**Product**
A small electric fixed-wing reconnaissance aircraft with a video camera. One person throws it, flies it and lands it on its belly.

**Users**
- Survey firms, rangers and search teams who work alone and without a runway.
- Dealers sell and repair it, so they must be able to change wing pieces, camera, propeller and motor electronics with hand tools.

**Flight**
- Camera of up to 0.18 kg, with a clear view from 10° above the horizon to straight down.
- 45 minutes at 14 m/s.
- 14.8 V supply, 400 W motor.
- Take-off mass 2,400 g.

**Loads**
- Pull-out of at least 4 g: 104 N of lift on the wing.
- 3 g skidding landing: 27 N sideways at the wing's mounting.
- A wing tip that snags the ground may damage only a piece that the dealer can change.
- The propeller must clear flat ground, and the thrower's hand.

**Size**
- Span up to 2.0 m, length up to 1.7 m.
- The wing comes apart by hand into pieces no longer than 800 mm.

**Field use**
- Battery changed within two minutes, without tools.
- Flies in light rain and lands on wet grass.

**Must fit**
- The chosen camera block: 50 long with an 8 mm lens ahead of it, 26 wide, 44 high, with four M2 threads in its back.
- Autopilot boards with M3 holes on a 30.5 mm square.
- Battery packs and chargers with XT60 plugs, which dealers already stock.

**Volume and cost**
- 400 a year.
- Works cost up to €2,500, electronics included.
- Tooling up to €80,000 in all.

The designer's answer:

**What the brief asks of the structure**

Lift of 104 N on 0.373 m² of wing puts 32 N on each outer panel. A 3 g skid pushes 27 N sideways at the wing. The layout follows from where the propeller can go.

**1. A propeller that survives a belly landing**

400 W at 14.8 V suits a Ø280 propeller. On the nose or the pod's axis, about 60 mm above ground, its blades would reach 80 mm below the ground. In front it would also spoil the camera's view. So it goes behind the wing on a pylon, with its axis at 254 mm. The blades then clear flat ground by 114 mm, or 112 mm when the aircraft leans on a tailplane tip. They turn above and behind the throwing hand. The price is a high thrust line, so the tailplane is set 2.5° nose down.

**2. Where to cut the wing**

Two halves of at most 800 mm would limit the span to 1.6 m and put the joint at the middle, where bending is greatest, 22 N m in this wing. Three panels give 1,806 mm of span, and bending at the joints is only 32 N × 0.28 m = 9 N m. An outer panel with its joiner is 693 mm long.

- The joiner is a 10 × 1.5 tube of 6061-T6. Its section modulus is 75 mm³, so it sees 120 MPa against a yield of about 240.
- It yields at 18 N m, so that a snagged tip should bend it, once the pylon is made stronger, and the dealer changes one outer panel.
- The centre spar, a 12 × 10.1 carbon tube, sees 22 N m / 84.5 mm³ = 260 MPa.
- Two M5 knobs clamp the centre panel. A nylon bridge joins them to the spar, so the foam bears neither the clamping force nor the spar's pull.

**3. Steering without wires in the wing**

Ailerons would need two more servos and a connector at each wing joint. Rudder, elevator and 3° of dihedral need none.

**4. Getting 27 N down a slim pylon**

The side load makes 27 N × 0.157 m = 4.2 N m at the deck, which is 1 mm polycarbonate and cannot take it. A plywood mast, 17.4 × 6, runs from the pylon's top rib through the deck to the front frame. Carrying the whole moment alone, it sees 14 MPa. A nylon frame stiffens the pylon's skins round the controller's opening, and a strip laps the leading seam. The joiner starts to yield at 18 N m but folds only at about 26, by its plastic modulus of 110 mm³. A snagged tip that folds it, on a lever of 0.59 m, twists the pylon with 26 × 0.90 / 0.59 = 40 N m, and the panel's thumb screw, which also resists a backward pull, adds to that. I estimate that the pylon buckles at about 27, so it would give way first.

**5. A pod that needs no costly mould**

Hand-laid laminate would be lighter but costs hours on every aircraft. Injection moulds for half-metre shells would eat the tooling budget. Two formed polycarbonate halves over plywood frames serve the cost aim. The keel stands on edge, so power board, autopilot and radio face one hatch.

The tooling limit also decides the brackets. There are 28 nylon designs; at some €4,000 a mould they would cost €112,000. They are sintered from PA12.

**6. A camera that looks through one window at every angle**

A flat window would have to turn with the camera. A dome works for the whole sweep if it is a sphere about the tilt axis: radius 41, wall 1.2, tinted optical polycarbonate. The camera tilts from +15° to −95°. The nose sits on four magnet pairs and two cones, so a blow frees it and a dealer changes it by hand. Spring pins carry its leads.

**7. What each axis needs and gets**

| Axis | Needs | Has |
|---|---|---|
| Propeller | 0.33 N m at 9,900 rpm (power coefficient about 0.036) | 0.3 rated, 0.4 peak |
| Elevator | 245 Pa at 20 m/s × 0.0139 m² × 11 mm = 0.04 N m | 0.2 rated |
| Rudder | 245 Pa × 0.0071 m² × 15 mm = 0.03 N m | 0.14 rated |
| Camera tilt | 0.18 kg, 5 mm off balance = 0.009 N m, or 0.035 at 4 g | 0.03 rated, 0.05 peak |

- Full throttle is therefore for the climb only; the autopilot limits the current to 25 A, under the controller's 40 A. How long the motor can bear a tenth more than its rated torque before it overheats is to be tested.
- In flight the elevator loads its pushrod with only about 0.04 N m / 14 mm = 3 N. The 6 × 5 carbon rod, 987 mm between balls, buckles at 43 N (at 130 GPa), so it has no guide inside the boom. The servo stalls at 0.35 N m / 9.5 mm = 37 N with its arm upright, but at 55 N at full up elevator, where its lever shrinks to 6.4 mm. An elevator jammed there could bow the rod against the boom's wall. That stops it within 8 mm, at a bending stress of no more than 55 N × 8 mm / 11 mm³ = 40 MPa, so the carbon springs back.
- The motor has two ball bearings. The camera hangs between its motor and a 623 bearing.

**8. Battery, wires and water**

- The 14.8 V, 6 Ah pack slides in from the right on to a ribbed tray. Two straps hold it, and the lap of each bears about 50 N. A 3 g skid asks for 0.62 kg × 29.4 = 18 N.
- Motor wires rise through a sealed grommet in the pylon's foot. Signal and antenna leads use a second one. The rudder's lead shares the boom with the pushrod.
- A removable plug on the pylon cuts motor power and leaves the controls alive.
- The hatches have no gaskets. Both bays drain through Ø5 holes, and the power board is lacquered.

**Making**

- Pod and pylon shells: formed PC, trimmed and painted. The pod's deck and belly fall 1.2° from the seam so that the halves leave the tool.
- Wing and tail surfaces: moulded foam. Trailing edges are at least 3 mm so that foam fills them, and the wing's pockets open downwards for the core.
- Lower wing skins: die-cut foam sheet.
- Dome and rear fairing: injection moulded, in PC and ASA. The fairing's inside widens forwards, so one core draws out.
- Frames, keel, shelf, mast and ribs: laser-cut plywood with tenons, 0.3 mm of play.
- Horns and hinge lugs: laser-cut phenolic laminate. Seam strips and skid pads: laser-cut PC and foam.
- Wing joiners: aluminium tube with one slight bend.
- Motor mount and propeller adapter: turned aluminium. The camera yoke is cut and bent 5052 sheet, which leads heat to a sink.
- Power board: FR4 circuit board, lacquered.
- Bought: carbon tubes, motor, controller, servos, camera, autopilot, radio, pack, plugs and fasteners.

**Assembly and service**

1. Bond keel, frames, mast, boom, tray, shelf and nose ring into a skeleton, and lay its leads.
2. Close the pod shells round it.
3. Build the pylon, then bond it over the mast.
4. Add rear fairing, tail mount, servos, pushrod and tail surfaces.
5. Fit motor, controller and boards.
6. Set the nose on its magnets; load and strap the battery.
7. Clamp the centre panel, slide on the outer panels and turn in their thumb screws.
8. Fit the propeller, and the arming plug last.

Boards come out through the bay hatch, and the controller through a cover with two screws.

**Check against the brief**

- Camera 0.18 kg: the tilt drive carries it; view from +15° to straight down. Met.
- 45 minutes at 14 m/s: to be tested. 75 usable Wh / 92 W, of which 14 W feed the electronics, gives 49 minutes at 2,850 g, at a glide ratio of 10 and half the motor power reaching the air. Wires and thicker pylon skins will take a little of that.
- 14.8 V, 400 W: met by the motor's rating; the propeller draws up to 390 W, on a full pack.
- Mass 2,400 g: missed. The pieces add up to about 2,740 g before wires, with a 75 g camera. Foam, sintered nylon and formed sheet cost this weight, and raise the stall from about 9.3 to 9.9 m/s at a lift coefficient of 1.2. Lighter laminate would cost hours on every aircraft, so this is a question to the buyer before release: may it weigh about 2,850 g with the 0.18 kg camera, plus wires and the pylon's thicker skins?
- 104 N of lift: joiner holds; carbon spar, wing bridge and bonds to be tested. At 2,850 g this is 3.7 g, short of 4; the full 4 g needs 112 N, which puts 129 MPa in the joiner. The tests therefore load the wing with four times the finished aircraft's weight, heaviest camera included.
- 27 N sideways: mast holds, at 14 MPa against about 30 for birch plywood on edge; pylon and bonds to be tested.
- Snagged tip: missed by my estimate, since the pylon buckles before the joiner folds. Before release the pylon's skins must become thicker, so that it clearly outlasts the whole wing joint, thumb screw included; by how much is to be worked out and tested, and it adds weight. The model still has the thinner skins.
- Propeller clearance: met over flat ground, 112 mm when leaning. Clearance to the hand as it lets go is to be tested, since the blades pass 20 mm above the pod. The autopilot therefore keeps the motor stopped until the thrown aircraft has cleared the hand, by a delay that starts when its accelerometers feel the throw; the delay costs some height, and its length is to be worked out. Whether one person can throw the aircraft fast enough without the motor is to be tested too.
- Span 1,806 of 2,000 mm, length 1,509 of 1,700 mm, longest wing piece 693 of 800 mm: met. Pod and boom stay one long piece.
- Battery change: no tools; the time is to be tested.
- Light rain and landing on wet grass: to be tested, since the bays drain rather than seal, and their holes face the ground.
- Dealer repairs: met for wing panels (knobs and thumb screws), propeller (one M6 nut) and motor controller (four screws). The camera changes by hand with its whole nose; inside the nose its lead runs through a bonded bush, which must be prised out.
- Camera, autopilot and XT60 interfaces: met. The cradle takes the 50 × 26 × 44 block on four M2 screws, the autopilot's M3 dampers stand on a 30.5 mm square, and the pack plugs into an XT60 socket.
- Works cost and tooling: not costed. Before release both must be added up for 400 a year, against €2,500 and €80,000. Formed shells, sintered brackets and laser-cut frames serve them.

One more trade-off: with a 75 g camera the balance point lies at about 38% of the mean chord, further aft than I would like. The long tail puts the neutral point near 65%, and a 0.18 kg camera brings the balance to 32%.

design.py (build123d, millimetres) builds the pieces and their assembly, and ends with product, the parts list, where each made piece names the folder of its shop programs. Its other words: bodies: what moves as one, the first standing still; joins: how the copies of a body hold; joints: a tree, each at 0 in the pose drawn; stops: copies that meet at the end of a range; loops: pins that close a linkage; followers: pushed along until they touch; cables: drawn only; order: each copy with the way it comes from, and how far; show: about six seconds of the product at work; yearly: how many are made in a year; spec: the ratings, loads, sizes and flows of such a product; drives: what moves each axis; tools: tool points with their payload; balances: it walks, flies, swims or balances. Part 1 of 4:

FILE: design.py
"""Hand-launched electric camera aircraft: pod, pylon, three-panel wing, pusher propeller, boom and tail."""
import functools
import math

from build123d import *

# x runs aft from the nose tip, y to the right wing, z up from the skid pads.

ADD, CUT, KEEP = Mode.ADD, Mode.SUBTRACT, Mode.INTERSECT
X, Y, Z = Vector(1, 0, 0), Vector(0, 1, 0), Vector(0, 0, 1)
GLUE, TRIM = 0.05, 0.08  # bond line; how far a formed shell's trimmed edge stays short of what it meets
PLAY = 0.3  # of a seat that is printed or laser-cut, on its diameter or width
MAGNET_D, MAGNET_T = 8, 3
PLY = 3  # frames, keel, shelf and ribs
WALL = 1.2  # printed ducts, hoods and covers

# ---- Pod. A row is x, half width, belly, deck, corner radius.
POD_HALF, BELLY, DECK, POD_R = 35, 4, 98, 17
NOSE_L, POD_END, FAIRING_END = 98, 588, 760
POD_WALL = 1.0
POD_DRAFT = 1.2  # deck and belly fall away from the seam
POD_FRONT = [(NOSE_L, POD_HALF, 14, DECK, 32), (147, POD_HALF, 11, DECK, 28.5), (196, POD_HALF, 7.8, DECK, 23.5),
             (245, POD_HALF, 5, DECK, 19), (294, POD_HALF, BELLY, DECK, POD_R)]
POD_REAR = [(520, POD_HALF, BELLY, DECK, POD_R), (554, 34.7, 6, 96.7, 17.3), (POD_END, 33.8, 12, 93, 18)]
FAIRING = [POD_REAR[-1], (631, 30, 25.5, 87, 18), (674, 24, 38, 80.5, 17), (717, 16.5, 46, 74.5, 14), (FAIRING_END, 10.6, 49.4, 70.6, 10)]
FAIRING_WALL, FAIRING_LIP, FAIRING_NECK = 1.2, 6, 8
NECK_DRAFT = 0.1  # on the radius of the fairing's neck, which slides over the painted boom
FRAME_X = (306, 516, 578)  # front faces of the three frames
MAST_X, MAST_T, MAST_W, MAST_Z, MAST_TENON = FRAME_X[0] + PLY, 6, 17.4, 77, 8  # from the front frame up the pylon's nose to its rib
MAST_SLOT = (MAST_X - 1.5, MAST_X + MAST_T + 1.5, -MAST_W / 2 - 0.5, MAST_W / 2 + 0.5, 2.1)
LEAD_HOLE = (18, 86)  # y, z; for the satellite receiver's lead and the pitot's hose
KEEL_Y = -11.5  # right face of the keel plate
KEEL_TENON = (22, 44)
FLOOR_Z, FLOOR_TENON = 31, 8  # the battery tray's tenon in the front frame
TRAY_RIBS, TRAY_RIB_HALF, TRAY_CURB = 4, 22, 6  # the battery tray's cross ribs, and the curb behind the pack
GUIDE_T, GUIDE_LIP, GUIDE_PEG = 1.5, 10, 3  # the pack's end guides
GUIDE_FOOT, GUIDE_FOOT_T, GUIDE_CHEEK = 9, 3, 12  # their feet, and the height of the cheeks that brace them
SHELF_X, SHELF_Z, SHELF_HALF = 274, 82, 14  # satellite receiver's shelf
STRIP_HALF, STRIP_T = 7, 1  # seam strips inside deck and belly
DECK_STRIP, BELLY_STRIP = (150, 304), (311, 514)
WEEP_X, WEEP_D = (297, 405), 5  # the hatches have no gaskets: what gets past them runs out of both bays here
SKID_X, SKID_L, SKID_W = (345, 465), 84, 20
# Hatches in the right side: front, rear, bottom, top
BATTERY_HATCH, BAY_HATCH = (120, 292, 30, 82), (322, 500, 26, 77)
HATCH_R, HATCH_GAP, LEDGE, RIM_W, RIM_T = 6, 0.4, 3, 5, 2
HATCH_RIB_PITCH, HATCH_RIB_H = 18, 5  # cross ribs bear the thrower's grip
TONGUE_L, TONGUE_W, TAB_BACK, TAB_T, TAB_REACH = 4, 16, 8, 3, 15
TAB_D, TAB_TURN, TAB_PAD, TAB_STOP = 16, 90, (9, 20), (2.4, 1.4)  # its base and travel, the rim's pad under it, and the pad's stop peg
TAB_PIVOT, TAB_RING, TAB_RING_ROOM = 4, (4, 1.2), 1  # a shoulder screw, and O-ring 4 x 1.2 squeezed by a sixth as the tab's friction spring
DETENT_R, DETENT, DETENT_BALL, DETENT_LIFT = 5.5, (4, 5), 3, 0.7  # a ball plunger holds the tab shut and open
GRIP_BACK, GRIP_L, GRIP_W, GRIP_DEPTH, GRIP_LIP = 9, 21, 18, 8, 5  # finger cup at each hatch's tab end
RADIO_HOOD = (430, 402, 40, 63, 6)  # air outlet in the bay hatch: mouth, tail, bottom, top, height

# ---- Nose module
NOSE_Z, DOME_WALL = 56, 1.2
DOME_R, DOME_CROWN, DOME_SHOULDER = 41, DECK - NOSE_Z, 29  # the sphere round the gimbal; radii of the rim's top and bottom, and of its corners
DOME_DRAFT = math.degrees(math.atan((DOME_CROWN - DOME_R) / (NOSE_L - DOME_R)))
RING_L, RING_T = 13, 4
NOSE_MAGNETS = [(y, NOSE_Z + z) for y in (-10, 10) for z in (-33, 33)]  # y, z
NOSE_PEGS, NOSE_PEG = [(y, NOSE_Z + 24) for y in (-23, 23)], (7, 4, 5)  # cones at the top only, so the nose goes on one way up
RIM_L, DOME_SCREW_Z, DOME_LUG = 8, 35, (9, 16)  # the bulkhead's rim in the dome; the dome's lugs, long and wide
SEAL_X, SEAL_CORD, SEAL_BED = 93.5, 1.5, DOME_WALL + 1.3  # O-ring 75 x 1.5 in the rim, squeezed by a fifth
NOSE_PLUG_Z, NOSE_PLUG = NOSE_Z + 24.5, (14, 5.6, 6)  # spring pins on flat pads, which part in any direction
BREATHER_Z = NOSE_Z - 24.5
SINK, SINK_BASE, SINK_FINS, SINK_ROOM = (21, 34, 16), 3, 6, 2  # heat sink: wide, high and deep
DUCT_Z, SCOOP_Y, DUCT_R = (27, 40), 41, 2.2  # ram air scoop low on the right, behind the nose's seam
FLUE_HALF = SINK[0] / 2 + SINK_ROOM
TILT = Vector(DOME_R, 0, NOSE_Z)  # camera tilt axis, along y through the centre of the dome's sphere
CAMERA_Y, CAMERA_W, CAMERA_H, CAMERA_BACK, CAMERA_FRONT, LENS_L = -6, 26, 44, 25, -25, 8  # balanced on the tilt axis
LENS_Z = 6  # the lens lies high in its block, so that it looks straight down through the sphere and not through the skirt
CAMERA_OUTLET, CRADLE_SLOT, YOKE_SLOT = (4, 2), 120, 4  # the sleeve of its lead, and the slots by which the lead comes to the axis: an angle and a width
CAMERA_SCREWS = [(CAMERA_Y + y, z) for y in (-8, 8) for z in (-10, 10)]
CRADLE_T, CHEEK_Y, CHEEK_R, PIVOT_Y = 2.5, 10, 15, -24.5
TILT_RANGE, STOP_R, STOP_PIN, STOP_LUG = (-95, 15), 12, (3, 8), 4  # two lugs on the cradle meet a pin in the yoke
TILT_MOTOR_D, TILT_BORE, YOKE_Y, YOKE_T, BEARING_Y = 28, 5, 24, 3, -26
BEARING_SEAT, STOP_SEAT = 10.02, 3.02  # bearing 623 and the stop pin, bonded into reamed seats
STATOR_SCREWS = [(x, z) for x in (-7, 7) for z in (-7, 7)]
ROTOR_SCREWS = [(8 * math.cos(math.radians(a)), 8 * math.sin(math.radians(a))) for a in (60, 180, 300)]
YOKE_X, YOKE_R, YOKE_BEND, YOKE_BASE = 89, 14, 4, (36, 40)  # its inner face, the arms' ends, its bends and its base
YOKE_WINDOW, YOKE_HOLE = (62, 79, NOSE_Z - 7, NOSE_Z + 7, 3), 8
VIDEO_PITCH, VIDEO_H, BULKHEAD_T = 28, 8, 2.5

# ---- Airspeed probe and its housing on the deck
BLOCK_X, BLOCK_L, BLOCK_W, BLOCK_H = 254, 31, 26, 11
PROBE_X, PROBE_D, PROBE_Z, CLIP_X = 134, 4, DECK + 3, 208
PROBE_END, DECK_HOLE_X, DECK_HOLE_D = 243, 261, 8
NIPPLE, HOSE_D = (2, 6), 3  # on probe and sensor, for silicone hose 3 x 1.5

# ---- Wing: a flat-bottomed section, given as parts of the chord and of the thickness
WING_Z, WING_LE, WING_TE, WING_T = 255, 294, 519, 20.3
WING_EDGE = 3  # a trailing edge that foam can fill
WING_TOP = [(1, 0), (0.9, 0.24), (0.8, 0.445), (0.65, 0.705), (0.5, 0.9), (0.4, 0.975), (0.3, 1), (0.2, 0.965), (0.12, 0.85),
            (0.06, 0.68), (0.025, 0.52), (0.006, 0.375)]
WING_NOSE = [(0, 0.25), (0.006, 0.15), (0.025, 0.07), (0.055, 0.018), (0.095, 0)]
JOINT_Y, DIHEDRAL = 310, 3
# Outer panel rows: distance from its root, leading edge, trailing edge, thickness
OUTER = [(0, WING_LE, WING_TE, WING_T), (467, 349, 532, 17.8)]
OUTER_TIP = [OUTER[-1], (502, 354, 533, 17.1), (536, 361, 534, 15.7), (563, 373, 534.8, 13.7), (580, 392, 535.3, 11.4), (588, 416, 535.5, 9),
             (591, 446, 535.6, 7)]
SKIN = 3
RECESS, POCKET, WEB, CENTRE_HALF = (0.11, 0.81), (0.13, 0.79), 4, 24
# The rows of pockets in each half of the centre panel and in an outer panel: from, to, and how many
CENTRE_BAYS, OUTER_BAYS = (CENTRE_HALF + WEB, JOINT_Y - PLY - WEB, 3), (WEB + 1, OUTER[1][0] - 2 * WEB, 5)
SKIN_VENT_D, SKIN_VENTS = 3, (0.2, 0.7)  # each pocket breathes and drains through the lower skin, at these parts of the chord
SPAR_X, SPAR_Z, SPAR_D, SPAR_BORE, SPAR_SWEEP, OUTER_SPAR_L, SPAR_BED = 372, 9.2, 12, 10.1, 4, 440, 18
JOINER_D, JOINER_WALL, JOINER_LEG, JOINER_R, KINK_Y = 10, 1.5, 100, 80, JOINT_Y + 1
# Each outer panel's key sets its incidence, enters on its own side only, and takes the thumb screw that keeps the panel on
KEY_X, KEY_Z, KEY_W, KEY_H, KEY_IN, KEY_OUT = 440, 5.5, 10, 6.5, 22, 40
KEY_PLATE, KEY_BOSS = (18, 22), 10
KEY_SCREW_Y = JOINT_Y - PLY - KEY_PLATE[1] / 2
WING_PEG = (338, 6, 5)  # x, diameter, length: it lets the centre panel seat one way round
KNOB_X, KNOB_TURN, KNOB_HALF, KNOB_FLOOR = (324, 427), -70, 31, 3.5
BUSH_D, BUSH_L, BRIDGE_W, BRIDGE_H, COLLAR_D, COLLAR_L = 13, 19, 9, 13, 16.6, 16  # the bridge under the knobs

# ---- Pylon and nacelle
PYLON_LE, PYLON_TE, PYLON_TE_TOP, PYLON_T, PYLON_EDGE, PYLON_WALL = 295, 536, 516, 31, 3.2, 1.0
PYLON_SPIGOT, PYLON_SPIGOT_HALF, PYLON_SPIGOT_H = (325, 440), 10, 10
FOOT_END, FOOT_H, FOOT_FLOOR, TRAY_Z = 480, 8, 1.6, DECK + 1.2
FOOT_BOND = 0.2  # bond line under the foot, which takes up the formed deck's spread in thickness
WIRE_D, SIGNAL_D, COAX_D = 3.2, 1.6, 1.8  # over their sheaths
# Cable seals in the foot, for the motor's pair and for signal and coax: the hole, the pitch of the two leads, and their diameters
GROMMET_X, GROMMET_Y, GROMMETS = (343, 420), 0.5, ((10, 4.2, (WIRE_D, WIRE_D)), (6.4, 2.8, (SIGNAL_D, COAX_D)))
DRAIN_X, DRAIN_Z = ((318, 332), (454, 472)), DECK + 4.5  # they let out on the right, nose down or up, the rain that the cooling air brings in
SADDLE_X, SADDLE_HALF, SADDLE_T, WEB_X = 316, 19, 6, (348, 408)
PYLON_TOP, WEB_Y = WING_Z - SADDLE_T, PLY + 1.65 - PYLON_SPIGOT_HALF  # the web's right face
NACELLE_X, NACELLE_Z, NACELLE_WALL = 448, 231, 1.2
# The motor controller lies on a tray on the web, behind a cover in the right side with a ram inlet and an outlet
DOOR, DOOR_R, DOOR_LAP, DOOR_SCREWS, DOOR_POST_Y, DOOR_FACE_Y = (332, 438, 146, 224), 6, 4, [(388, 217), (398, 151)], 13.5, 17.5
DOOR_HOODS, DOOR_HOOD_Z = ((334, 362, 21.5), (436, 406, 19.5)), (186, 211)  # mouth, tail, and y at the mouth
# The frame round that opening: its walls, a post between both skins on each side, their flanges, its rim and the rib behind it
PYLON_FRAME_T, POST_X, POST_FLANGE, DOOR_RIM, AFT_RIB_Z = 0.9, (DOOR[0] - 3, DOOR[1] + 3), 3, 7, 174
POST_WAYS, POST_WAY_W, COAX_X, COAX_WAY = ((119, 138), (184, 213)), 13, 478, (14, 8)  # for the coax, and for phase wires and air
NOSE_LAP, TAIL_LAP = 11, 11  # how far the pylon's seams are backed from its leading and trailing edges
PLATE_Y, TRAY_PEG = WEB_Y + GLUE + 1.5, 4  # the tray's face, and its two pegs in the web
ESC, ESC_FINS, ESC_LUG_Y = (360, 415, PLATE_Y, PLATE_Y + 7, 186, 211), 4, 2
ESC_Y = (ESC[2] + ESC[3]) / 2
ESC_SCREWS = [(ESC[0] + 10, ESC[5] + 3.5), (ESC[1] - 10, ESC[4] - 3.5)]
BULLET, BULLET_Z = ((5, 11), (3.5, 7)), (191.5, 198.5, 205.5)  # sleeve and pin of the motor's three plugs
FEED_AT, ARMING_AT = Vector(345, GROMMET_Y, 168), Vector(376, PLATE_Y + 12, 156)  # mating faces for the controller and the arming plug
MOTOR_Z, MOUNT_X, MOUNT_L, MOUNT_D, MOUNT_BORE = 254, 513, 33, 39, 36.6
MOUNT_SKIRT, MOUNT_FLOOR, MOUNT_HOLE, MOUNT_SCREW_X = 16, 3, 9, 9.5
MOUNT_SCREWS = (-110, 110)  # degrees from the top
MOTOR_SCREWS = [(-12.5, 0), (12.5, 0), (0, -9.5), (0, 9.5)]  # 19 x 25 motor pattern, M3
VENT_R, VENT_D, VENTS = 13, 8, (45, 135, 315)
# The motor's leads leave the side of its base low on the right, through a lined slot in the mount, and enter the nacelle through a seal
PHASE_TURN, PHASE_PITCH, PHASE_OUTLET = 225, 3.8, (18, 11.6, 1.4, 5.6)  # degrees from the top; the outlet's radius, width, front and rear
PHASE_SLOT, GUARD_LAP, GUARD_T = 15, 4.5, 2
PHASE_BOW, PHASE_DIVE, PHASE_ENTRY, PHASE_INSIDE = (512, 28.5), 45, 8, 29  # x and radius where they turn in, their slope, and how far on seal and next bend lie
PHASE_SEAL, PHASE_SEAL_L, PHASE_SEAL_FLANGE = (14, 7), 6, 1.5  # its hole passes the last bullet plug beside two leads
NACELLE = [(450, 10), (462, 14.5), (477, 17.5), (494, 19), (MOUNT_X, MOUNT_D / 2)]  # x, radius
MOTOR_X, MOTOR_D, MOTOR_L, SHAFT_D, SHAFT_OUT = MOUNT_X + MOUNT_SKIRT + MOUNT_FLOOR, 35, 33, 5, 12
ADAPTER_X = MOTOR_X + MOTOR_L
# Propeller adapter: diameter and where each step ends
ADAPTER = [(24, 5), (14, 14), (18, 17), (6, 23), (4.6, 25), (6, 42)]
ADAPTER_BORE_L, SET_SCREW_X = 13, 9
PROP_X, PROP_HUB, PROP_TURN = ADAPTER_X + ADAPTER[2][1], 10, -20
# Blade rows: radius, chord, thickness, angle; the section is symmetric
BLADE = [(6, 12, 7, 48), (28, 21, 4.5, 37), (52, 26, 3.2, 23), (78, 25, 2.4, 16), (104, 20, 1.8, 12), (126, 13, 1.2, 10),
         (140, 4, 0.7, 9)]
ANTENNA_L = 43
JACK_D, JACK_L, JACK_FLATS, JACK_NUT, JACK_HOLE = 4.8, 8, 6.4, 1.6, 5  # SSMA bulkhead jack, thread 10-36 UNS

# ---- Boom and tail
BOOM_X, BOOM_END, BOOM_Z, BOOM_D, BOOM_BORE = 514, 1370, 60, 18, 17
BOOM_NOTCH = (4, 5)  # across each end: it clocks the boom and stops it, in the middle frame and in the tail mount
TAIL_EDGE, FLAP_EDGE, HINGE_GAP, HINGE_D = 5.2, 3.1, 2.2, 3  # trailing edges that foam can fill
TAIL_SET = 2.5  # degrees nose down, against the high thrust line
TAILPLANE = [(0, 1351, 6.8), (250, 1375, 6.6)]  # y, leading edge, thickness
TAILPLANE_TIP = [TAILPLANE[-1], (274, 1378, 6.1), (294, 1384, 5.3), (306, 1398, 4.3), (311, 1422, 3)]
TAIL_SEAT, TAIL_SEAT_HALF, TAIL_SCREW_X, TAIL_HEAD_Z = 3.5, 7, (1380, 1405), -4.5  # heights from the tailplane's chord
TAIL_ROOT = (1364, 1401, -22, 22)  # root fairing
TAIL_SPAR_X, TAIL_SPAR_Z, TAIL_SPAR_D, TAIL_SPAR_L = 1392.5, -1.5, 5, 400
TAIL_BRIDGE_W, TAIL_COLLAR, TAIL_SKID = 9, 8, 5
ELEVATOR, ELEVATOR_HORN = Vector(1452, 0, 45.5), (4, 14)
ELEVATOR_HALF, ELEVATOR_CHORD, ELEVATOR_LUGS, ELEVATOR_ROD_L = 309, (19, 26), (-240, -20, 20, 240), 600
RUDDER, RUDDER_LEAN = Vector(1451, 0, 66), 6
RUDDER_SPAN, RUDDER_CHORD, RUDDER_LUGS = (1.5, 247.5), (26, 32), (10, 115, 215)
LUG_T, LUG_L, LUG_EYE, LUG_HOLE, HORN_HOLE = 1.5, 14, 6.4, 3.15, 3.25  # the holes leave room for the hinge rods' paint
NOTCH_NEAR, NOTCH_FAR = 0.25, 0.6  # room on each side of a lug: the lugs next to a horn locate the surface
FIN_Z = 98
FIN = [(FIN_Z, 1352, 9.4), (260, 1384, 7)]  # z, leading edge, thickness
FIN_TIP = [FIN[-1], (281, 1390, 6.4), (298, 1401, 5.4), (309, 1419, 4), (314, 1446, 1.8)]
FIN_RODS = [(-72, 4, 2, 150), (-11, 3, 19, 54)]  # ahead of the hinge, diameter, from, to
FIN_FOOT = [(62, 1333, 16.5, 10), (74, 1338, 12.3, 6), (86, 1342, 11, 5.3), (FIN_Z, 1351, 9.6, TAIL_EDGE)]  # z, leading edge, thickness, edge
SLEEVE_X, SLEEVE_D = 1305, 21.4
COVER_X, COVER_Z, COVER_T, SERVO_BOX_HALF = (1387, 1436), 69, 1.2, 7.5
COVER_SCREWS = [(1430, 76), (1430, 91)]

# ---- Servos (12 mm class, opening 23.5 x 12.5) and linkages
SERVO_CASE, SERVO_LUGS, SERVO_SCREWS = (-6, 17, -6, 6, -15, 5.5), (-10.5, 21.5), (-8.5, 19.5)
ARM_Z, ARM_T, ARM_BALL, ARM_LONG = 6.5, 2, 9.5, 14
SERVO_X = 468  # elevator servo in the pod
BALL_HALF, LINK_L = 3, 16
ROD_D, ROD_BORE, ROD_START = 6, 5, 19
RUDDER_SERVO = (-52, 0, 15)  # along the chord and up the hinge from the rudder's foot
LINK_W, LINK_ROD_L = RUDDER_SERVO[2] + ARM_Z + ARM_T + BALL_HALF, 35  # the rudder's link lies level, on the arm and under the horn
HORN_W = LINK_W + BALL_HALF

# ---- Electrics
BATTERY = (124, 272, -20.5, 24.5, FLOOR_Z + PLY, FLOOR_Z + PLY + 44)
PACK_X, PACK_R, PACK_LEAD_Y = (BATTERY[0] + BATTERY[1]) / 2, 3, -1.5  # its middle, its edges, and where its lead leaves the rear end
STRAP_X, STRAP_W, STRAP_T, STRAP_LAP = (PACK_X - 49.5, PACK_X + 49.5), 16, 1.5, 34  # two hook-and-loop straps round pack and tray
RIBBON_W, RIBBON_T, RIBBON_BOND, RIBBON_DROP, PLUG_RIBBON_X = 12, 0.6, 40, 36, 259  # one ribbon draws the pack by its middle, and one parts its plug
XT60, PLUG_L, SOCKET_L, XT60_DEPTH, XT60_PIN = (8.3, 16), 12, 16, 7, 4.5  # Amass XT60
SOCKET_X, SOCKET_Y, SOCKET_Z = 283, -3, 46
PACK_LOOP = 21  # across the loop in the pack's lead, which gives the plug its travel
POWER_AT, POWER_SIZE, POWER_PITCH, BOARD_T = (359, 51.5), (62, 42), (54, 34), 1.6
POWER_PADS, POWER_PAD_PITCH = (-16, 16), 7.2  # the XT60s of battery and motor, from the board's middle
POWER_PAD_Z, HEADER_Z, HEADER_H, HEADERS = 14, -16, 5.7, (-18, -10, -1.5, 13)  # plus pads; headers for nose, radio, servos and autopilot
STACK_AT, STACK_PITCH, POST_L, SPACER_L = (414, 51.5), 30.5, 8, 10  # 30.5 mm autopilot pattern, M3
RADIO_H, RADIO_FINS = 10, 10
RECEIVER, SENSOR = (436, 450, KEEL_Y, KEEL_Y + 5, 34, 60), (436, 450, KEEL_Y, KEEL_Y + 6.5, 62, 73)
COMPASS = (FRAME_X[1] - 3, FRAME_X[1], 8, 22, 74, 88)

# ---- Places worked out from the sizes
HINGE = Location(RUDDER, (0, RUDDER_LEAN, 0))
TAIL = Location(ELEVATOR, (0, -TAIL_SET, 0)) * Pos(-ELEVATOR.X, 0, 0)
ROD_FRONT, ROD_REAR = Vector(SERVO_X, 0, BOOM_Z), (TAIL * Pos(ELEVATOR.X + ELEVATOR_HORN[0], 0, ELEVATOR_HORN[1])).position
PANEL = {s: Location((0, s * (JOINT_Y + PLY), WING_Z), (s * DIHEDRAL, 0, 0)) for s in (1, -1)}
KINK = {s: Vector(SPAR_X, s * KINK_Y, WING_Z + SPAR_Z) for s in (1, -1)}
SPAR_WAY = {s: (s * Y).rotate(Axis.Z, -s * SPAR_SWEEP).rotate(Axis.X, s * DIHEDRAL) for s in (1, -1)}
JOINER_ANGLE = Y.get_angle(SPAR_WAY[1])
ROD_WAY = (ROD_REAR - ROD_FRONT).normalized()
ROD_L = round((ROD_REAR - ROD_FRONT).length - 2 * ROD_START)
SENSOR_PORT = Vector(sum(SENSOR[:2]) / 2, SENSOR[3], sum(SENSOR[4:]) / 2)
BOARD_Y = KEEL_Y + POST_L + BOARD_T  # the power board's face
WHIP_R = MOUNT_D / 2 + JACK_NUT + 0.4  # the whip's foot
JACK_R = math.sqrt(MOUNT_BORE ** 2 - JACK_FLATS ** 2) / 2  # where the jack's shoulder meets the mount's bore
WHIP_SEAT = JACK_R + JACK_L - WHIP_R


def square(centre, pitch_x, pitch_z):
    return [(centre[0] + i * pitch_x / 2, centre[1] + k * pitch_z / 2) for i in (-1, 1) for k in (-1, 1)]


POWER_HOLES, STACK_HOLES = square(POWER_AT, *POWER_PITCH), square(STACK_AT, STACK_PITCH, STACK_PITCH)
DRAINS = [(*ends, DECK - 4, DRAIN_Z, 2.1) for ends in DRAIN_X]
PACK_LEAD_Z = [SOCKET_Z + POWER_PAD_PITCH / 2 + PACK_LOOP + k * WIRE_D for k in (0, 1)]  # plus and minus, at the pack
PHASE_OUT, PHASE_ACROSS = Z.rotate(Axis.X, PHASE_TURN), Y.rotate(Axis.X, PHASE_TURN + 180)
PHASE_WAY = (-X).rotate(Axis((0, 0, 0), X.cross(PHASE_OUT)), PHASE_DIVE)  # forward and inward
PHASE_CORNER = Vector(PHASE_BOW[0], 0, MOTOR_Z) + PHASE_OUT * PHASE_BOW[1]
PHASE_PORT = Plane(PHASE_CORNER + PHASE_WAY * PHASE_ENTRY, x_dir=PHASE_ACROSS, z_dir=PHASE_WAY)
SCOOP_NOTCH = (NOSE_L - 8, NOSE_L + RING_L + PLAY, DUCT_Z[0] - PLAY, DUCT_Z[1] + PLAY, DUCT_R + PLAY)
PACK_ENDS = {-1: BATTERY[0] - PLAY, 1: BATTERY[1] + PLAY}  # the guides' faces, by the way that leads out of the pack
GUIDE_PEGS = {out: [(face + out * (GUIDE_FOOT - 3), y) for y in (-7, 7)] for out, face in PACK_ENDS.items()}
VIDEO_HOLES = square((0, NOSE_Z), VIDEO_PITCH, VIDEO_PITCH)


# ======================================================================== features and outlines
def at(origin, way=Z, across=None):
    """A place with its z along way."""
    return Location(Plane(origin, x_dir=across, z_dir=way))


def side(y):
    """The plane for x and z at y; its normal points to -y."""
    return Plane.XZ.offset(-y)


def radial(angle):
    """The direction square to the motor's axis, so many degrees from the top."""
    return Z.rotate(Axis.X, angle)


def on_hinge(u, y, w):
    """A point given from the rudder's foot: along the chord, across, and up the hinge."""
    return (HINGE * Pos(u, y, w)).position


def block(x0, x1, y0, y1, z0, z1, mode=ADD):
    with Locations((x0, y0, z0)):
        Box(x1 - x0, y1 - y0, z1 - z0, align=Align.MIN, mode=mode)


def peg(start, way, d, length, mode=ADD):
    with Locations(at(start, way)):
        Cylinder(d / 2, length, align=(Align.CENTER, Align.CENTER, Align.MIN), mode=mode)


def bore(start, way, d, length, lead=0.0):
    """A hole, with a lead-in chamfer at its mouth."""
    peg(start, way, d, length, CUT)
    if lead:
        with Locations(at(start, way)):
            Cone(d / 2 + lead, d / 2, lead, align=(Align.CENTER, Align.CENTER, Align.MIN), mode=CUT)


def window(x0, x1, y0, y1, r=0.0, mode=CUT):
    with Locations(((x0 + x1) / 2, (y0 + y1) / 2)):
        RectangleRounded(x1 - x0, y1 - y0, r, mode=mode) if r else Rectangle(x1 - x0, y1 - y0, mode=mode)


def holes(spots, d):
    with Locations(*spots):
        Circle(d / 2, mode=CUT)


def patch(plane, x0, x1, y0, y1, r=0.0):
    with BuildSketch(plane) as outline:
        window(x0, x1, y0, y1, r, ADD)
    return outline.sketch


def groove(start, way, opens, d):
    """A round-bottomed groove's section for a rod that lies at start along way."""
    with BuildSketch(at(start, way, opens)) as outline:
        with Locations((15, 0)):
            SlotCenterToCenter(30, d + 2 * GLUE)
    return outline.sketch


def turned(steps, plane=Plane.XZ):
    """The half section of a stepped round piece: (diameter, end) from zero up."""
    corners, start = [(0, 0)], 0
    for d, end in steps:
        corners += [(d / 2, start), (d / 2, end)]
        start = end
    with BuildSketch(plane) as outline:
        Polygon(*corners, (0, start), align=None)
    return outline.sketch


def cone(start, way, d0, d1, length, mode=ADD):
    with Locations(at(start, way)):
        Cone(d0 / 2, d1 / 2, length, align=(Align.CENTER, Align.CENTER, Align.MIN), mode=mode)


def hood(mouth, tail, z0, z1, y_mouth, y_tail, y_foot, inset=0.0):
    """A wedge over an air opening in a right side, high at its mouth; or the way through it, at inset."""
    with BuildPart() as wedge:
        with BuildSketch(Plane.XY.offset(z0 + inset)):
            Polygon((mouth, y_foot), (mouth, y_mouth - inset), (tail, y_tail - inset), (tail, y_foot), align=None)
        extrude(amount=z1 - z0 - 2 * inset, dir=Z)
    return wedge.part


def pod_section(row, inset=0.0, plane=None, draft=POD_DRAFT):
    x, half, low, high, r = row
    half, low, high = half - inset, low + inset, high - inset
    if not draft:
        return patch(plane or Plane.YZ.offset(x), -half, half, low, high, r - inset)
    fall = half * math.tan(math.radians(draft))
    with BuildSketch(plane or Plane.YZ.offset(x)) as outline:
        Polygon((0, low), (half, low + fall), (half, high - fall), (0, high), (-half, high - fall), (-half, low + fall), align=None)
        fillet([v for v in outline.vertices() if abs(v.X) > 1], r - inset)
    return outline.sketch


def roof(y):
    """How far deck and belly have fallen away at y from the seam."""
    return abs(y) * math.tan(math.radians(POD_DRAFT))


def foil(plane, front, rear, thick, edge, inset=0.0):
    """A symmetric four-digit aerofoil with a blunt trailing edge, or its inside at inset."""
    def rim(t):
        shape = 0.2969 * t ** 0.5 - 0.126 * t - 0.3516 * t ** 2 + 0.2843 * t ** 3 - 0.1036 * t ** 4
        return Vector(front + (rear - front) * t, 5 * thick * shape + edge * t / 2)
    last = 0.9 if inset > edge / 2 else 1 - inset / (rear - front)
    upper = [rim(t) + (rim(t + 1e-4) - rim(t)).normalized().cross(Z) * inset for t in (last * (k / 10) ** 2 for k in range(1, 11))]
    points = [*upper[::-1], Vector(front + inset, 0), *(Vector(p.X, -p.Y) for p in upper)]
    rim_line = Edge.make_spline(points, parameters=list(range(len(points))))
    return plane * Face(Wire([rim_line, Edge.make_line(points[-1], points[0])]))


def wing_section(plane, front, rear, thick):
    chord = rear - front
    points = [Vector(front + chord * t, thick * h + WING_EDGE * t ** 2) for t, h in WING_TOP] + [Vector(front + chord * t, thick * h) for t, h in WING_NOSE]
    ways = [(points[1] - points[0]) * 1.0, X * (points[-1] - points[-2]).length]
    curve = Edge.make_spline(points, ways, parameters=list(range(len(points))), scale=False)
    heel = Vector(rear, 0)
    return plane * Face(Wire([curve, Edge.make_line(points[-1], heel), Edge.make_line(heel, points[0])]))


def flap_section(plane, chord):
    """A control surface's wedge, from just behind its hinge rod."""
    with BuildSketch(plane) as outline:
        Polygon((0.5, -TAIL_EDGE / 2), (chord, -FLAP_EDGE / 2), (chord, FLAP_EDGE / 2), (0.5, TAIL_EDGE / 2), align=None)
    return outline.sketch


def nacelle_section(inset=0.0):
    """Half the nacelle's outline, about the x axis."""
    points = [(x + inset * (k == 0), r - inset) for k, (x, r) in enumerate(NACELLE)]
    with BuildSketch() as outline:
        with BuildLine():
            Spline(*points)
            Polyline(points[-1], (points[-1][0], 0), (points[0][0], 0), points[0])
        make_face()
    return outline.sketch


# ======================================================================== pod
@functools.cache
def pod_body(inset=0.0, past=0.0):
    """The pod's skin, or the room at inset under it; past runs it on beyond both ends."""
    with BuildPart() as body:
        loft([pod_section(row, inset) for row in POD_FRONT])
        extrude(pod_section(POD_FRONT[-1], inset), POD_REAR[0][0] - POD_FRONT[-1][0])
        loft([pod_section(row, inset) for row in POD_REAR])
        if past:
            extrude(pod_section(POD_FRONT[0], inset), -past)
            extrude(pod_section(POD_REAR[-1], inset), past)
    return body.part


@functools.cache
def pod_shell():
    with BuildPart() as shell:
        add(pod_body())
        add(pod_body(POD_WALL, 2), mode=CUT)
        block(NOSE_L + TRIM, POD_END - TRIM, -50, 50, 0, 110, KEEP)
        half = PYLON_SPIGOT_HALF + 0.3
        extrude(patch(Plane.XY.offset(DECK - 5), PYLON_SPIGOT[0] - 0.3, PYLON_SPIGOT[1] + 0.3, -half, half, 4.3), 10, mode=CUT)
        extrude(patch(Plane.XY.offset(DECK - 5), *MAST_SLOT), 10, mode=CUT)
        bore((DECK_HOLE_X, 0, DECK - 5), Z, DECK_HOLE_D, 10)
        for x in WEEP_X:
            bore((x, 0, 0), Z, WEEP_D, 10)
    return shell.part


def tab_place(hatch):
    return Vector(hatch[1] + TAB_BACK, POD_HALF + TRIM, (hatch[2] + hatch[3]) / 2)


def tab_pad(hatch, play=0.0):
    """The outline of the rim's pad, which comes through the shell under the tab."""
    tab, wide, high = tab_place(hatch), TAB_PAD[0] / 2 + play, TAB_PAD[1] / 2 + play
    return tab.X - wide, tab.X + wide, tab.Z - high, tab.Z + high, 2.5 + play


def make_left_shell():
    with BuildPart() as shell:
        add(pod_shell())
        split(bisect_by=side(-TRIM), keep=Keep.TOP)
    return shell.part


def make_right_shell():
    with BuildPart() as shell:
        add(pod_shell())
        split(bisect_by=side(TRIM), keep=Keep.BOTTOM)
        for hatch in (BATTERY_HATCH, BAY_HATCH):
            extrude(patch(side(POD_HALF + 5), *hatch, HATCH_R), 25, mode=CUT)
            extrude(patch(side(POD_HALF + 5), *tab_pad(hatch, 0.2)), 8, mode=CUT)
        extrude(patch(side(POD_HALF + 5), *SCOOP_NOTCH), 25, mode=CUT)
    return shell.part


def skin_patch(x0, x1, z0, z1, r, outer, inner):
    """What lies between two depths under the pod's right side, within a rounded rectangle."""
    with BuildPart() as layer:
        extrude(patch(side(POD_HALF + 5), x0, x1, z0, z1, r), 28)
        add(pod_body(outer), mode=KEEP)
        add(pod_body(inner), mode=CUT)
    return layer.part


def hatch_cover(hatch):
    x0, x1, z0, z1 = hatch
    mid, face = (z0 + z1) / 2, POD_HALF - POD_WALL - PLAY
    skin = skin_patch(x0 + HATCH_GAP, x1 - HATCH_GAP, z0 + HATCH_GAP, z1 - HATCH_GAP, HATCH_R - HATCH_GAP, 0, POD_WALL + GLUE)
    inside = pod_body(POD_WALL / 2)
    with BuildPart() as ribs:
        for x in range(x0 + 14, x1 - LEDGE - 8, HATCH_RIB_PITCH):
            block(x - 0.75, x + 0.75, POD_HALF - HATCH_RIB_H, POD_HALF, z0 + LEDGE + 1, z1 - LEDGE - 1)
        add(inside, mode=KEEP)
    with BuildPart() as cover:
        add(skin)
        add(ribs.part)
        # the tongue hooks under the front edge of the opening
        block(x0 + 1, x0 + 6, face - 1.2, POD_HALF - 0.5, mid - TONGUE_W / 2, mid + TONGUE_W / 2)
        block(x0 - TONGUE_L, x0 + 2, face - 1.2, face, mid - TONGUE_W / 2, mid + TONGUE_W / 2)
        # stiffening rib
        block(x0 + 5, x1 - GRIP_BACK, POD_HALF - 3.5, POD_HALF - 0.5, mid - 0.6, mid + 0.6)
        # finger cup: a fingertip hooks under the lip at its rear and swings the hatch out
        front, rear, low, high = x1 - GRIP_BACK - GRIP_L, x1 - GRIP_BACK, mid - GRIP_W / 2, mid + GRIP_W / 2
        extrude(patch(side(POD_HALF - 0.5), front - 1, rear + 1, low - 1, high + 1, 4), GRIP_DEPTH + 0.5)
        extrude(patch(side(POD_HALF - 1.5), front, rear, low, high, 3), GRIP_DEPTH - 1.5, mode=CUT)
        extrude(patch(side(POD_HALF + 1), front, rear - GRIP_LIP, low, high, 3), 3, mode=CUT)
    return cover.part


def hatch_rim(hatch):
    x0, x1, z0, z1 = hatch
    mid, tab = (z0 + z1) / 2, tab_place(hatch)
    layer = skin_patch(x0 - TONGUE_L - 4, x1 + RIM_W, z0 - RIM_W, z1 + RIM_W, HATCH_R + 2, POD_WALL + GLUE, POD_WALL + RIM_T)
    with BuildPart() as rim:
        add(layer)
        extrude(patch(side(POD_HALF), x0 + LEDGE, x1 - LEDGE, z0 + LEDGE, z1 - LEDGE, 1), 25, mode=CUT)
        block(x0 - TONGUE_L - 1, x0 + LEDGE + 1, 20, POD_HALF, mid - TONGUE_W / 2 - 0.5, mid + TONGUE_W / 2 + 0.5, CUT)
        extrude(patch(side(tab.Y), *tab_pad(hatch)), 6.5)
        peg(tab - Z * DETENT_R, Y, *TAB_STOP)
        bore(tab, -Y, 4, 8)
        bore(tab + Z * DETENT_R, -Y, DETENT[0] + 2 * GLUE, DETENT[1])
    return rim.part


def make_battery_hatch():
    """Only a cover: it stands clear of the pack and its straps."""
    return hatch_cover(BATTERY_HATCH)


def make_bay_hatch():
    """The nose's cooling air leaves through the radio's fins and this hood; the ribs stay as its grille."""
    *place, high = RADIO_HOOD
    plain = hatch_cover(BAY_HATCH)
    outside, way = (hood(*place, POD_HALF + high, POD_HALF, foot, inset) for foot, inset in ((POD_HALF - 0.5, 0), (POD_HALF - 1.5, WALL)))
    with BuildPart() as cover:
        add(plain)
        add(outside)
        add(way, mode=CUT)
    return cover.part


def make_battery_rim():
    """Its ledge is notched, so that the open straps hang out above and below the pack as it slides."""
    plain = hatch_rim(BATTERY_HATCH)
    with BuildPart() as rim:
        add(plain)
        for x in STRAP_X:
            block(x - STRAP_W / 2 - 1, x + STRAP_W / 2 + 1, 0, POD_HALF, *BATTERY_HATCH[2:], CUT)
    return rim.part


def make_bay_rim():
    return hatch_rim(BAY_HATCH)


def make_hatch_tab():
    """A groove under it runs on the rim's stop peg; the plunger's ball drops into a dimple at each end of the quarter turn."""
    shy = math.degrees(PLAY / 2 / DETENT_R)
    dimple = DETENT_BALL / 2 * (math.sqrt(2) - 1) + DETENT_LIFT
    with BuildPart() as tab:
        with BuildSketch():
            Circle(TAB_D / 2)
            with Locations((TAB_REACH / 2 - 2.5, 0)):
                SlotCenterToCenter(TAB_REACH - 5, 10)
            holes([(0, 0)], TAB_PIVOT + PLAY)
        extrude(amount=TAB_T)
        chamfer(tab.faces().sort_by(Axis.Z)[0].outer_wire().edges(), 0.6)
        extrude(patch(Plane.XY.offset(TAB_T), 5, TAB_REACH - 1, -1, 1, 0.9), 2)
        with BuildSketch():
            with BuildLine() as run:
                CenterArc((0, 0), DETENT_R, 270 - TAB_TURN + shy, TAB_TURN - 2 * shy)
            SlotArc(run.wire(), TAB_STOP[0] + PLAY)
        extrude(amount=TAB_STOP[1] + PLAY, mode=CUT)
        for turn in (0, TAB_TURN):
            cone(Y.rotate(Axis.Z, -turn) * DETENT_R, Z, 2 * dimple, 2 * (dimple - 1), 1, CUT)
    return tab.part


@functools.cache
def fairing_body():
    with BuildPart() as body:
        loft([pod_section(row) for row in FAIRING])
        loft([pod_section(FAIRING[0], POD_WALL + GLUE), pod_section((POD_END - FAIRING_LIP, *FAIRING[0][1:]), POD_WALL + 0.2)])
    return body.part


@functools.cache
def fairing_room():
    """The room widens all the way forward, so that one core draws out of it."""
    mouth, neck = POD_WALL + FAIRING_WALL + 0.1, FAIRING_END - FAIRING_NECK
    with BuildPart() as throat:
        loft([pod_section((POD_END - FAIRING_LIP - 1, *FAIRING[0][1:]), mouth), pod_section((neck, *FAIRING[0][1:]), mouth + 3)])
    with BuildPart() as room:
        loft([pod_section(row, FAIRING_WALL) for row in FAIRING])
        extrude(pod_section(FAIRING[0], FAIRING_WALL), -FAIRING_LIP - 2)
        add(throat.part, mode=KEEP)
        with Locations(at((neck - 1, 0, BOOM_Z), X)):
            Cone((BOOM_D + PLAY) / 2 + NECK_DRAFT, (BOOM_D + PLAY) / 2, FAIRING_NECK + 1, align=(Align.CENTER, Align.CENTER, Align.MIN))
    return room.part


def make_rear_fairing():
    outside, room = fairing_body(), fairing_room()
    with BuildPart() as fairing:
        add(outside)
        add(room, mode=CUT)
    return fairing.part


def frame_outline(row):
    return pod_section(row, POD_WALL + GLUE, Plane.XY)


def slot(x0, x1, y0, y1):
    """A mortise for a plywood tenon."""
    window(x0 - PLAY / 2, x1 + PLAY / 2, y0 - PLAY / 2, y1 + PLAY / 2)


def make_front_frame():
    with BuildPart() as frame:
        with BuildSketch():
            add(frame_outline(POD_FRONT[-1]))
            slot(KEEL_Y - PLY, KEEL_Y, *KEEL_TENON)
            slot(-FLOOR_TENON, FLOOR_TENON, FLOOR_Z, FLOOR_Z + PLY)
            slot(-FLOOR_TENON, FLOOR_TENON, SHELF_Z, SHELF_Z + PLY)
            window(-8, 26, 38, 77, 5)
            window(-29, -19, 30, 77, 4)
            window(-6, 24, 12, 25, 5)
            holes([LEAD_HOLE], 9)
        extrude(amount=PLY)
    return frame.part


def make_mast():
    """Takes the wing's rolling moment from the pylon into the front frame, which the thin deck could not."""
    half, shoulder = MAST_W / 2, PYLON_TOP - SADDLE_T
    with BuildPart() as mast:
        with BuildSketch():
            add(frame_outline(POD_FRONT[-1]))
            window(-POD_HALF, POD_HALF, 0, MAST_Z)
            window(POD_HALF - 5, POD_HALF, 0, BAY_HATCH[3] + RIM_W + 1)
            window(-half, half, MAST_Z, shoulder, mode=ADD)
            Polygon((-MAST_TENON / 2, shoulder), (MAST_TENON / 2, shoulder), (MAST_TENON / 2, PYLON_TOP - 2), (MAST_TENON / 2 - 1, PYLON_TOP - 0.5),
                    (1 - MAST_TENON / 2, PYLON_TOP - 0.5), (-MAST_TENON / 2, PYLON_TOP - 2), align=None)
            holes([LEAD_HOLE], 9)
        extrude(amount=MAST_T)
    return mast.part


def boom_frame(row, keel):
    with BuildPart() as frame:
        with BuildSketch():
            add(frame_outline(row))
            holes([(0, BOOM_Z)], BOOM_D + PLAY)
            if keel:
                slot(KEEL_Y - PLY, KEEL_Y, *KEEL_TENON)
                # two tongues enter the boom's notches
                tongue = BOOM_NOTCH[0] / 2 - GLUE
                for s in (-1, 1):
                    window(*sorted((s * (BOOM_BORE / 2 - 1.5), s * (BOOM_D / 2 + 1))), BOOM_Z - tongue, BOOM_Z + tongue, mode=ADD)
            window(-6 if keel else -23, 23, row[2] + 9, 43, 6)
            window(-18, COMPASS[2] - 4 if keel else 18, 76, row[3] - 8, 4)
            for s in (-1, 1):
                holes([(s * 22, BOOM_Z)], 10)
        extrude(amount=PLY)
    return frame.part


def make_middle_frame():
    return boom_frame(POD_REAR[0], True)


def make_rear_frame():
    (x0, *a), (x1, *b) = POD_REAR[1:]
    t = (FRAME_X[2] + PLY - x0) / (x1 - x0)
    return boom_frame((FRAME_X[2], *(p + (q - p) * t for p, q in zip(a, b))), False)


def make_keel():
    """The equipment tray stands on edge, so that every board faces the hatch."""
    z, inset = BOOM_Z - ARM_BALL, POD_WALL + GLUE + roof(KEEL_Y - PLY)
    with BuildPart() as keel:
        with BuildSketch():
            window(FRAME_X[0] + PLY, FRAME_X[1], BELLY + inset, DECK - inset, mode=ADD)
            window(FRAME_X[0], FRAME_X[1] + PLY, *KEEL_TENON, mode=ADD)
            holes(POWER_HOLES + STACK_HOLES, 3.3)
            window(SERVO_X + SERVO_CASE[0] - 0.25, SERVO_X + SERVO_CASE[1] + 0.25, z - 6.25, z + 6.25)
            for x in range(318, 500, 49):
                window(x, x + 42, 12, 26, 5)
                window(max(x, MAST_X + MAST_T + 8), x + 42, 77, 90, 5)
            window(MAST_X, MAST_X + MAST_T + PLAY / 2, MAST_Z - PLAY / 2, DECK)
            window(POWER_AT[0] + POWER_PADS[0] - 5, POWER_AT[0] + POWER_PADS[1] + 5, 41, 70, 3)
            holes([STACK_AT], 22)
            holes([(SERVO_X + x, z) for x in SERVO_SCREWS], 2.3)
        extrude(amount=PLY)
    return keel.part


def pack_mouth():
    """The lead-in round the pack's way in."""
    y, floor, top = BATTERY[3:]
    extrude(patch(side(y), PACK_ENDS[-1] - 0.6, PACK_ENDS[1] + 0.6, floor - 0.6, top + PLAY + 0.6), 2, taper=20, mode=CUT)


def make_battery_tray():
    """Carries the pack on a keelson and cross ribs that stand on the belly. The keelson's flange backs the seam.
    Two straps pass through the keelson, and draw the pack down on the floor and back against the curb."""
    y0, y1, floor, _ = BATTERY[2:]
    front, rear, back, under = PACK_ENDS[-1], PACK_ENDS[1], y0 - PLAY, floor - GUIDE_T
    start, end = NOSE_L + RING_L, FRAME_X[0]
    ribs = [front + (rear - front) * k / (TRAY_RIBS - 1) for k in range(TRAY_RIBS)]
    hull, above_flange = pod_body(POD_WALL + GLUE), pod_body(POD_WALL + GLUE + STRIP_T)
    with BuildPart() as tray:
        block(start, end, -STRIP_HALF, STRIP_HALF, 0, floor)
        add(above_flange, mode=CUT)
        block(start, end, -WALL / 2, WALL / 2, 0, floor)
        for x in ribs:
            with BuildSketch(Plane.YZ.offset(x - WALL / 2)):
                window(-TRAY_RIB_HALF, TRAY_RIB_HALF, 0, floor, mode=ADD)
                for s in (-1, 1):
                    window(s * 11 - 3, s * 11 + 3, -5, under - 7, 2.9)  # lets water run aft
            extrude(amount=WALL)
        add(hull, mode=KEEP)
        bore((WEEP_X[0], 0, 0), Z, WEEP_D, 10)
        for x in STRAP_X:
            block(x - STRAP_W / 2 - 1, x + STRAP_W / 2 + 1, -WALL, WALL, under - 2 * STRAP_T, floor, CUT)
        with BuildSketch(Plane.XY.offset(under)):
            window(start, end, -FLUE_HALF - WALL, FLUE_HALF + WALL, mode=ADD)
            window(front - GUIDE_T, rear + GUIDE_T, back - GUIDE_T, y1, mode=ADD)
            for a, b in zip(ribs, ribs[1:]):
                if not any(a < x < b for x in STRAP_X):
                    window(a + 6, b - 6, back + 5, -5, 4)
                window(a + 6, b - 6, 5, y1 - 5, 4)
            holes(GUIDE_PEGS[-1] + GUIDE_PEGS[1], GUIDE_PEG + PLAY)
        extrude(amount=GUIDE_T)
        block(front + GUIDE_LIP + PLAY, rear - GUIDE_LIP - PLAY, back - GUIDE_T, back, floor, floor + TRAY_CURB)
        pack_mouth()
        # a tenon enters the front frame
        block(end - 8, end + PLY, -FLOOR_TENON, FLOOR_TENON, FLOOR_Z, floor)
    return tray.part

def pack_guide(out):
    """An end wall for the pack, with a lip over it and a stop behind it, on a foot that is pegged and bonded to the tray."""
    y0, y1, floor, top = BATTERY[2:]
    face, back, lid = PACK_ENDS[out], y0 - PLAY, top + PLAY
    foot = sorted((face, face + out * GUIDE_FOOT))
    with BuildPart() as guide:
        block(*sorted((face + out * GUIDE_T, face - out * GUIDE_LIP)), back - GUIDE_T, y1, floor, lid + GUIDE_T)
        block(*sorted((face, face - out * GUIDE_LIP)), back, y1, floor, lid, CUT)
        block(*foot, -FLUE_HALF - WALL, FLUE_HALF + WALL, floor, floor + GUIDE_CHEEK)
        block(*sorted((face + out * GUIDE_T, face + out * GUIDE_FOOT)), -FLUE_HALF, FLUE_HALF, floor + GUIDE_FOOT_T, lid, CUT)
        for x, y in GUIDE_PEGS[out]:
            peg((x, y, floor), -Z, GUIDE_PEG, GUIDE_T + 1)
        pack_mouth()
    return guide.part


def make_front_guide():
    """Two struts take a nose-first landing into the nose ring."""
    plain = pack_guide(-1)
    with BuildPart() as guide:
        add(plain)
        for s in (-1, 1):
            block(NOSE_L + RING_L, PACK_ENDS[-1], *sorted((s * FLUE_HALF, s * (FLUE_HALF + WALL))), BATTERY[4], NOSE_Z + 8)
    return guide.part


def make_rear_guide():
    """Lets the pack's lead pass, and seats the socket for its plug."""
    plain, wide, high = pack_guide(1), (XT60[0] + PLAY) / 2, (XT60[1] + PLAY) / 2
    room = WIRE_D / 2 + 0.5
    with BuildPart() as guide:
        add(plain)
        block(BATTERY[1], SOCKET_X, PACK_LEAD_Y - room, POD_HALF, PACK_LEAD_Z[0] - room, PACK_LEAD_Z[1] + room, CUT)
        block(PACK_ENDS[1], SOCKET_X + wide + 2, SOCKET_Y - 9, SOCKET_Y - 2, BATTERY[4], SOCKET_Z + high + 2)
        block(SOCKET_X - wide, SOCKET_X + wide, -POD_HALF, POD_HALF, SOCKET_Z - high, SOCKET_Z + high, CUT)
    return guide.part


def make_shelf():
    with BuildPart() as shelf:
        with BuildSketch():
            window(SHELF_X, FRAME_X[0], -SHELF_HALF, SHELF_HALF, 2, ADD)
            window(FRAME_X[0] - 1, FRAME_X[0] + PLY, -FLOOR_TENON, FLOOR_TENON, mode=ADD)
        extrude(amount=PLY)
    return shelf.part


def make_deck_strip():
    with BuildPart() as strip:
        with BuildSketch():
            window(*DECK_STRIP, -STRIP_HALF, STRIP_HALF, 2, ADD)
            holes([(DECK_HOLE_X, 0)], DECK_HOLE_D)
        extrude(amount=STRIP_T)
    return strip.part


def make_belly_strip():
    with BuildPart() as strip:
        with BuildSketch():
            window(*BELLY_STRIP, -STRIP_HALF, STRIP_HALF, 2, ADD)
            holes([(WEEP_X[1], 0)], WEEP_D)
        extrude(amount=STRIP_T)
    return strip.part


def make_skid_pad():
    with BuildPart() as pad:
        with BuildSketch():
            SlotOverall(SKID_L, SKID_W)
        extrude(amount=BELLY)
    return pad.part


def make_probe_housing():
    x0, x1, half = BLOCK_X - BLOCK_L / 2, BLOCK_X + BLOCK_L / 2, BLOCK_W / 2
    with BuildPart() as housing:
        extrude(patch(Plane.XY.offset(DECK), x0, x1, -half, half, 7), BLOCK_H)
        fillet(housing.faces().sort_by(Axis.Z)[-1].edges(), 4.5)
        extrude(patch(Plane.XY.offset(DECK), x0 + 7, x1 - 2, 2 - half, half - 2, 5), BLOCK_H - 2.5, mode=CUT)
        bore((x0, 0, PROBE_Z), X, PROBE_D + PLAY, 10, 0.3)
    return housing.part


def make_probe_clip():
    with BuildPart() as clip:
        with BuildSketch(Plane.YZ.offset(-4)):
            with Locations((0, PROBE_Z - DECK)):
                Circle(PROBE_D / 2 + 0.95)
            window(-5, 5, 0, 2, mode=ADD)
            holes([(0, PROBE_Z - DECK)], PROBE_D + PLAY)
        extrude(amount=8)
    return clip.part


# ======================================================================== nose
def dome_section(x, inset):
    """The dome's rim: its top and bottom are arcs about the nose's axis."""
    with BuildSketch(Plane.YZ.offset(x)) as outline:
        with Locations((0, NOSE_Z)):
            Circle(DOME_CROWN - inset)
            Rectangle(2 * (POD_HALF - inset), 3 * DOME_CROWN, mode=KEEP)
        fillet([v for v in outline.vertices() if abs(v.Y - NOSE_Z) > 1], DOME_SHOULDER - inset)
    return outline.sketch


def dome_body(inset=0.0):
    """A drafted skirt, and its front section turned about the tilt axis: the band that the lens sweeps is a sphere."""
    with BuildPart() as body:
        extrude(dome_section(NOSE_L, inset), NOSE_L - TILT.X, dir=-X)
        draft(body.faces().filter_by(Axis.X, reverse=True), Plane.YZ.offset(NOSE_L), -DOME_DRAFT)
        front, flats = body.faces().sort_by(Axis.X)[0], body.faces().filter_by(GeomType.PLANE).filter_by(Axis.X, reverse=True)
        revolve(front.split(Plane.XY.offset(NOSE_Z), Keep.BOTTOM), Axis(TILT, Y), 180)
        for flat in flats:  # the sides keep their draft ahead of the axis
            split(bisect_by=Plane(flat), keep=Keep.BOTTOM)
    return body.part


def make_nose_dome():
    """The camera's window: optical polycarbonate with a neutral tint, whose two faces are concentric with the gimbal."""
    outer, room = dome_body(), dome_body(DOME_WALL)
    with BuildPart() as dome:
        add(outer)
        add(room, mode=CUT)
        block(NOSE_L - TRIM, NOSE_L + 1, -50, 50, 0, 110, CUT)
    return dome.part


def make_dome_lug():
    """Bonded into the dome's top; the other lies opposite. Two screws from behind free the dome."""
    rear, room = NOSE_L - RIM_L, dome_body(DOME_WALL + GLUE)
    with BuildPart() as lug:
        block(rear - DOME_LUG[0], rear, -DOME_LUG[1] / 2, DOME_LUG[1] / 2, NOSE_Z + DOME_SCREW_Z - 3.5, DECK)
        add(room, mode=KEEP)
        bore((rear, 0, NOSE_Z + DOME_SCREW_Z), -X, 1.7, DOME_LUG[0] - 0.8)
    return lug.part


def plug_window():
    wide, high = ((size + PLAY) / 2 for size in NOSE_PLUG[:2])
    block(NOSE_L - 10, NOSE_L + 10, -wide, wide, NOSE_PLUG_Z - high, NOSE_PLUG_Z + high, CUT)


def yoke_base(x):
    return patch(Plane.YZ.offset(x), -YOKE_BASE[0] / 2, YOKE_BASE[0] / 2, NOSE_Z - YOKE_BASE[1] / 2, NOSE_Z + YOKE_BASE[1] / 2, 3)


def make_nose_bulkhead():
    """Closes the dome on an O-ring. It lies flat on the nose ring, held by magnets on two short cones, so that a blow from any side frees it."""
    plate, pad = NOSE_L - BULKHEAD_T, YOKE_X + YOKE_T
    wide, high = ((size + PLAY) / 2 for size in SINK[:2])
    seal_groove = dome_section(SEAL_X, 0) - dome_section(SEAL_X, SEAL_BED)
    with BuildPart() as bulkhead:
        extrude(dome_section(NOSE_L, DOME_WALL + 0.2), RIM_L, dir=-X, taper=DOME_DRAFT)
        chamfer(bulkhead.faces().sort_by(Axis.X)[0].edges(), 0.6)
        extrude(seal_groove, 1, both=True, mode=CUT)
        extrude(dome_section(plate, SEAL_BED + 1.2), -RIM_L, mode=CUT)
        for y, z in NOSE_MAGNETS:
            peg((NOSE_L - 1, y, z), -X, 9.8, 3.2)
            bore((NOSE_L, y, z), -X, MAGNET_D + PLAY, MAGNET_T)
        for y, z in NOSE_PEGS:
            cone((NOSE_L, y, z), X, *NOSE_PEG)
        for z in (NOSE_Z - DOME_SCREW_Z, NOSE_Z + DOME_SCREW_Z):
            peg((NOSE_L - 1, 0, z), -X, 7.5, RIM_L - 1)
            bore((NOSE_L, 0, z), -X, 2.5, RIM_L)
            bore((NOSE_L, 0, z), -X, 4.8, RIM_L - BULKHEAD_T)
        # the yoke is bedded on this pad, and shuts the heat sink's window
        extrude(yoke_base(pad), plate - pad)
        block(pad, NOSE_L, -wide, wide, NOSE_Z - high, NOSE_Z + high, CUT)
        for y, z in VIDEO_HOLES:
            bore((pad, y, z), X, 1.7, NOSE_L - pad - 0.5)
        bore((NOSE_L, 0, BREATHER_Z), -X, 3, BULKHEAD_T)
        plug_window()
    return bulkhead.part


def make_camera_yoke():
    """Bent aluminium: one arm takes the tilt motor, the other the bearing and the stop pin. It leads the nose's heat to the sink on its back."""
    with BuildPart() as yoke:
        with BuildSketch(Plane.XY.offset(NOSE_Z)):
            window(0, YOKE_X + YOKE_T, BEARING_Y - YOKE_T, YOKE_Y + YOKE_T, YOKE_BEND + YOKE_T, ADD)
            window(-10, YOKE_X, BEARING_Y, YOKE_Y, YOKE_BEND)
        extrude(amount=YOKE_R, both=True)
        with BuildSketch(side(0)):
            with Locations((TILT.X, TILT.Z)):
                Circle(YOKE_R)
            window(TILT.X, NOSE_L, NOSE_Z - YOKE_R, NOSE_Z + YOKE_R, mode=ADD)
            window(*YOKE_WINDOW)
        extrude(amount=POD_HALF, both=True, mode=KEEP)
        extrude(yoke_base(YOKE_X), YOKE_T)
        for y, z in VIDEO_HOLES:
            bore((YOKE_X, y, z), X, 2.4, YOKE_T)
        bore(TILT + Y * YOKE_Y, Y, YOKE_HOLE, YOKE_T)
        block(0, TILT.X, YOKE_Y, YOKE_Y + YOKE_T, NOSE_Z - YOKE_SLOT / 2, NOSE_Z + YOKE_SLOT / 2, CUT)  # the camera's lead comes in here
        for x, z in STATOR_SCREWS:
            bore(TILT + Vector(x, YOKE_Y, z), Y, 2.3, YOKE_T)
        bore(TILT + Y * BEARING_Y, -Y, BEARING_SEAT, YOKE_T)
        bore(TILT + Vector(STOP_R, BEARING_Y, 0), -Y, STOP_SEAT, YOKE_T)
    return yoke.part


def air_duct(inset=0.0):
    """From the scoop to the foot of the heat sink, or the way through it at inset."""
    back = NOSE_L + RING_L - inset
    with BuildPart() as duct:
        with BuildSketch():
            window(NOSE_L, back, 0, SCOOP_Y - inset, mode=ADD)
            fillet(vertices().group_by(Axis.X)[-1].sort_by(Axis.Y)[-1], 8 - inset)
        extrude(amount=NOSE_Z)
        extrude(patch(side(SCOOP_Y), NOSE_L - 8, back, DUCT_Z[0] + inset, DUCT_Z[1] - inset, DUCT_R - inset), SCOOP_Y, mode=KEEP)
    return duct.part
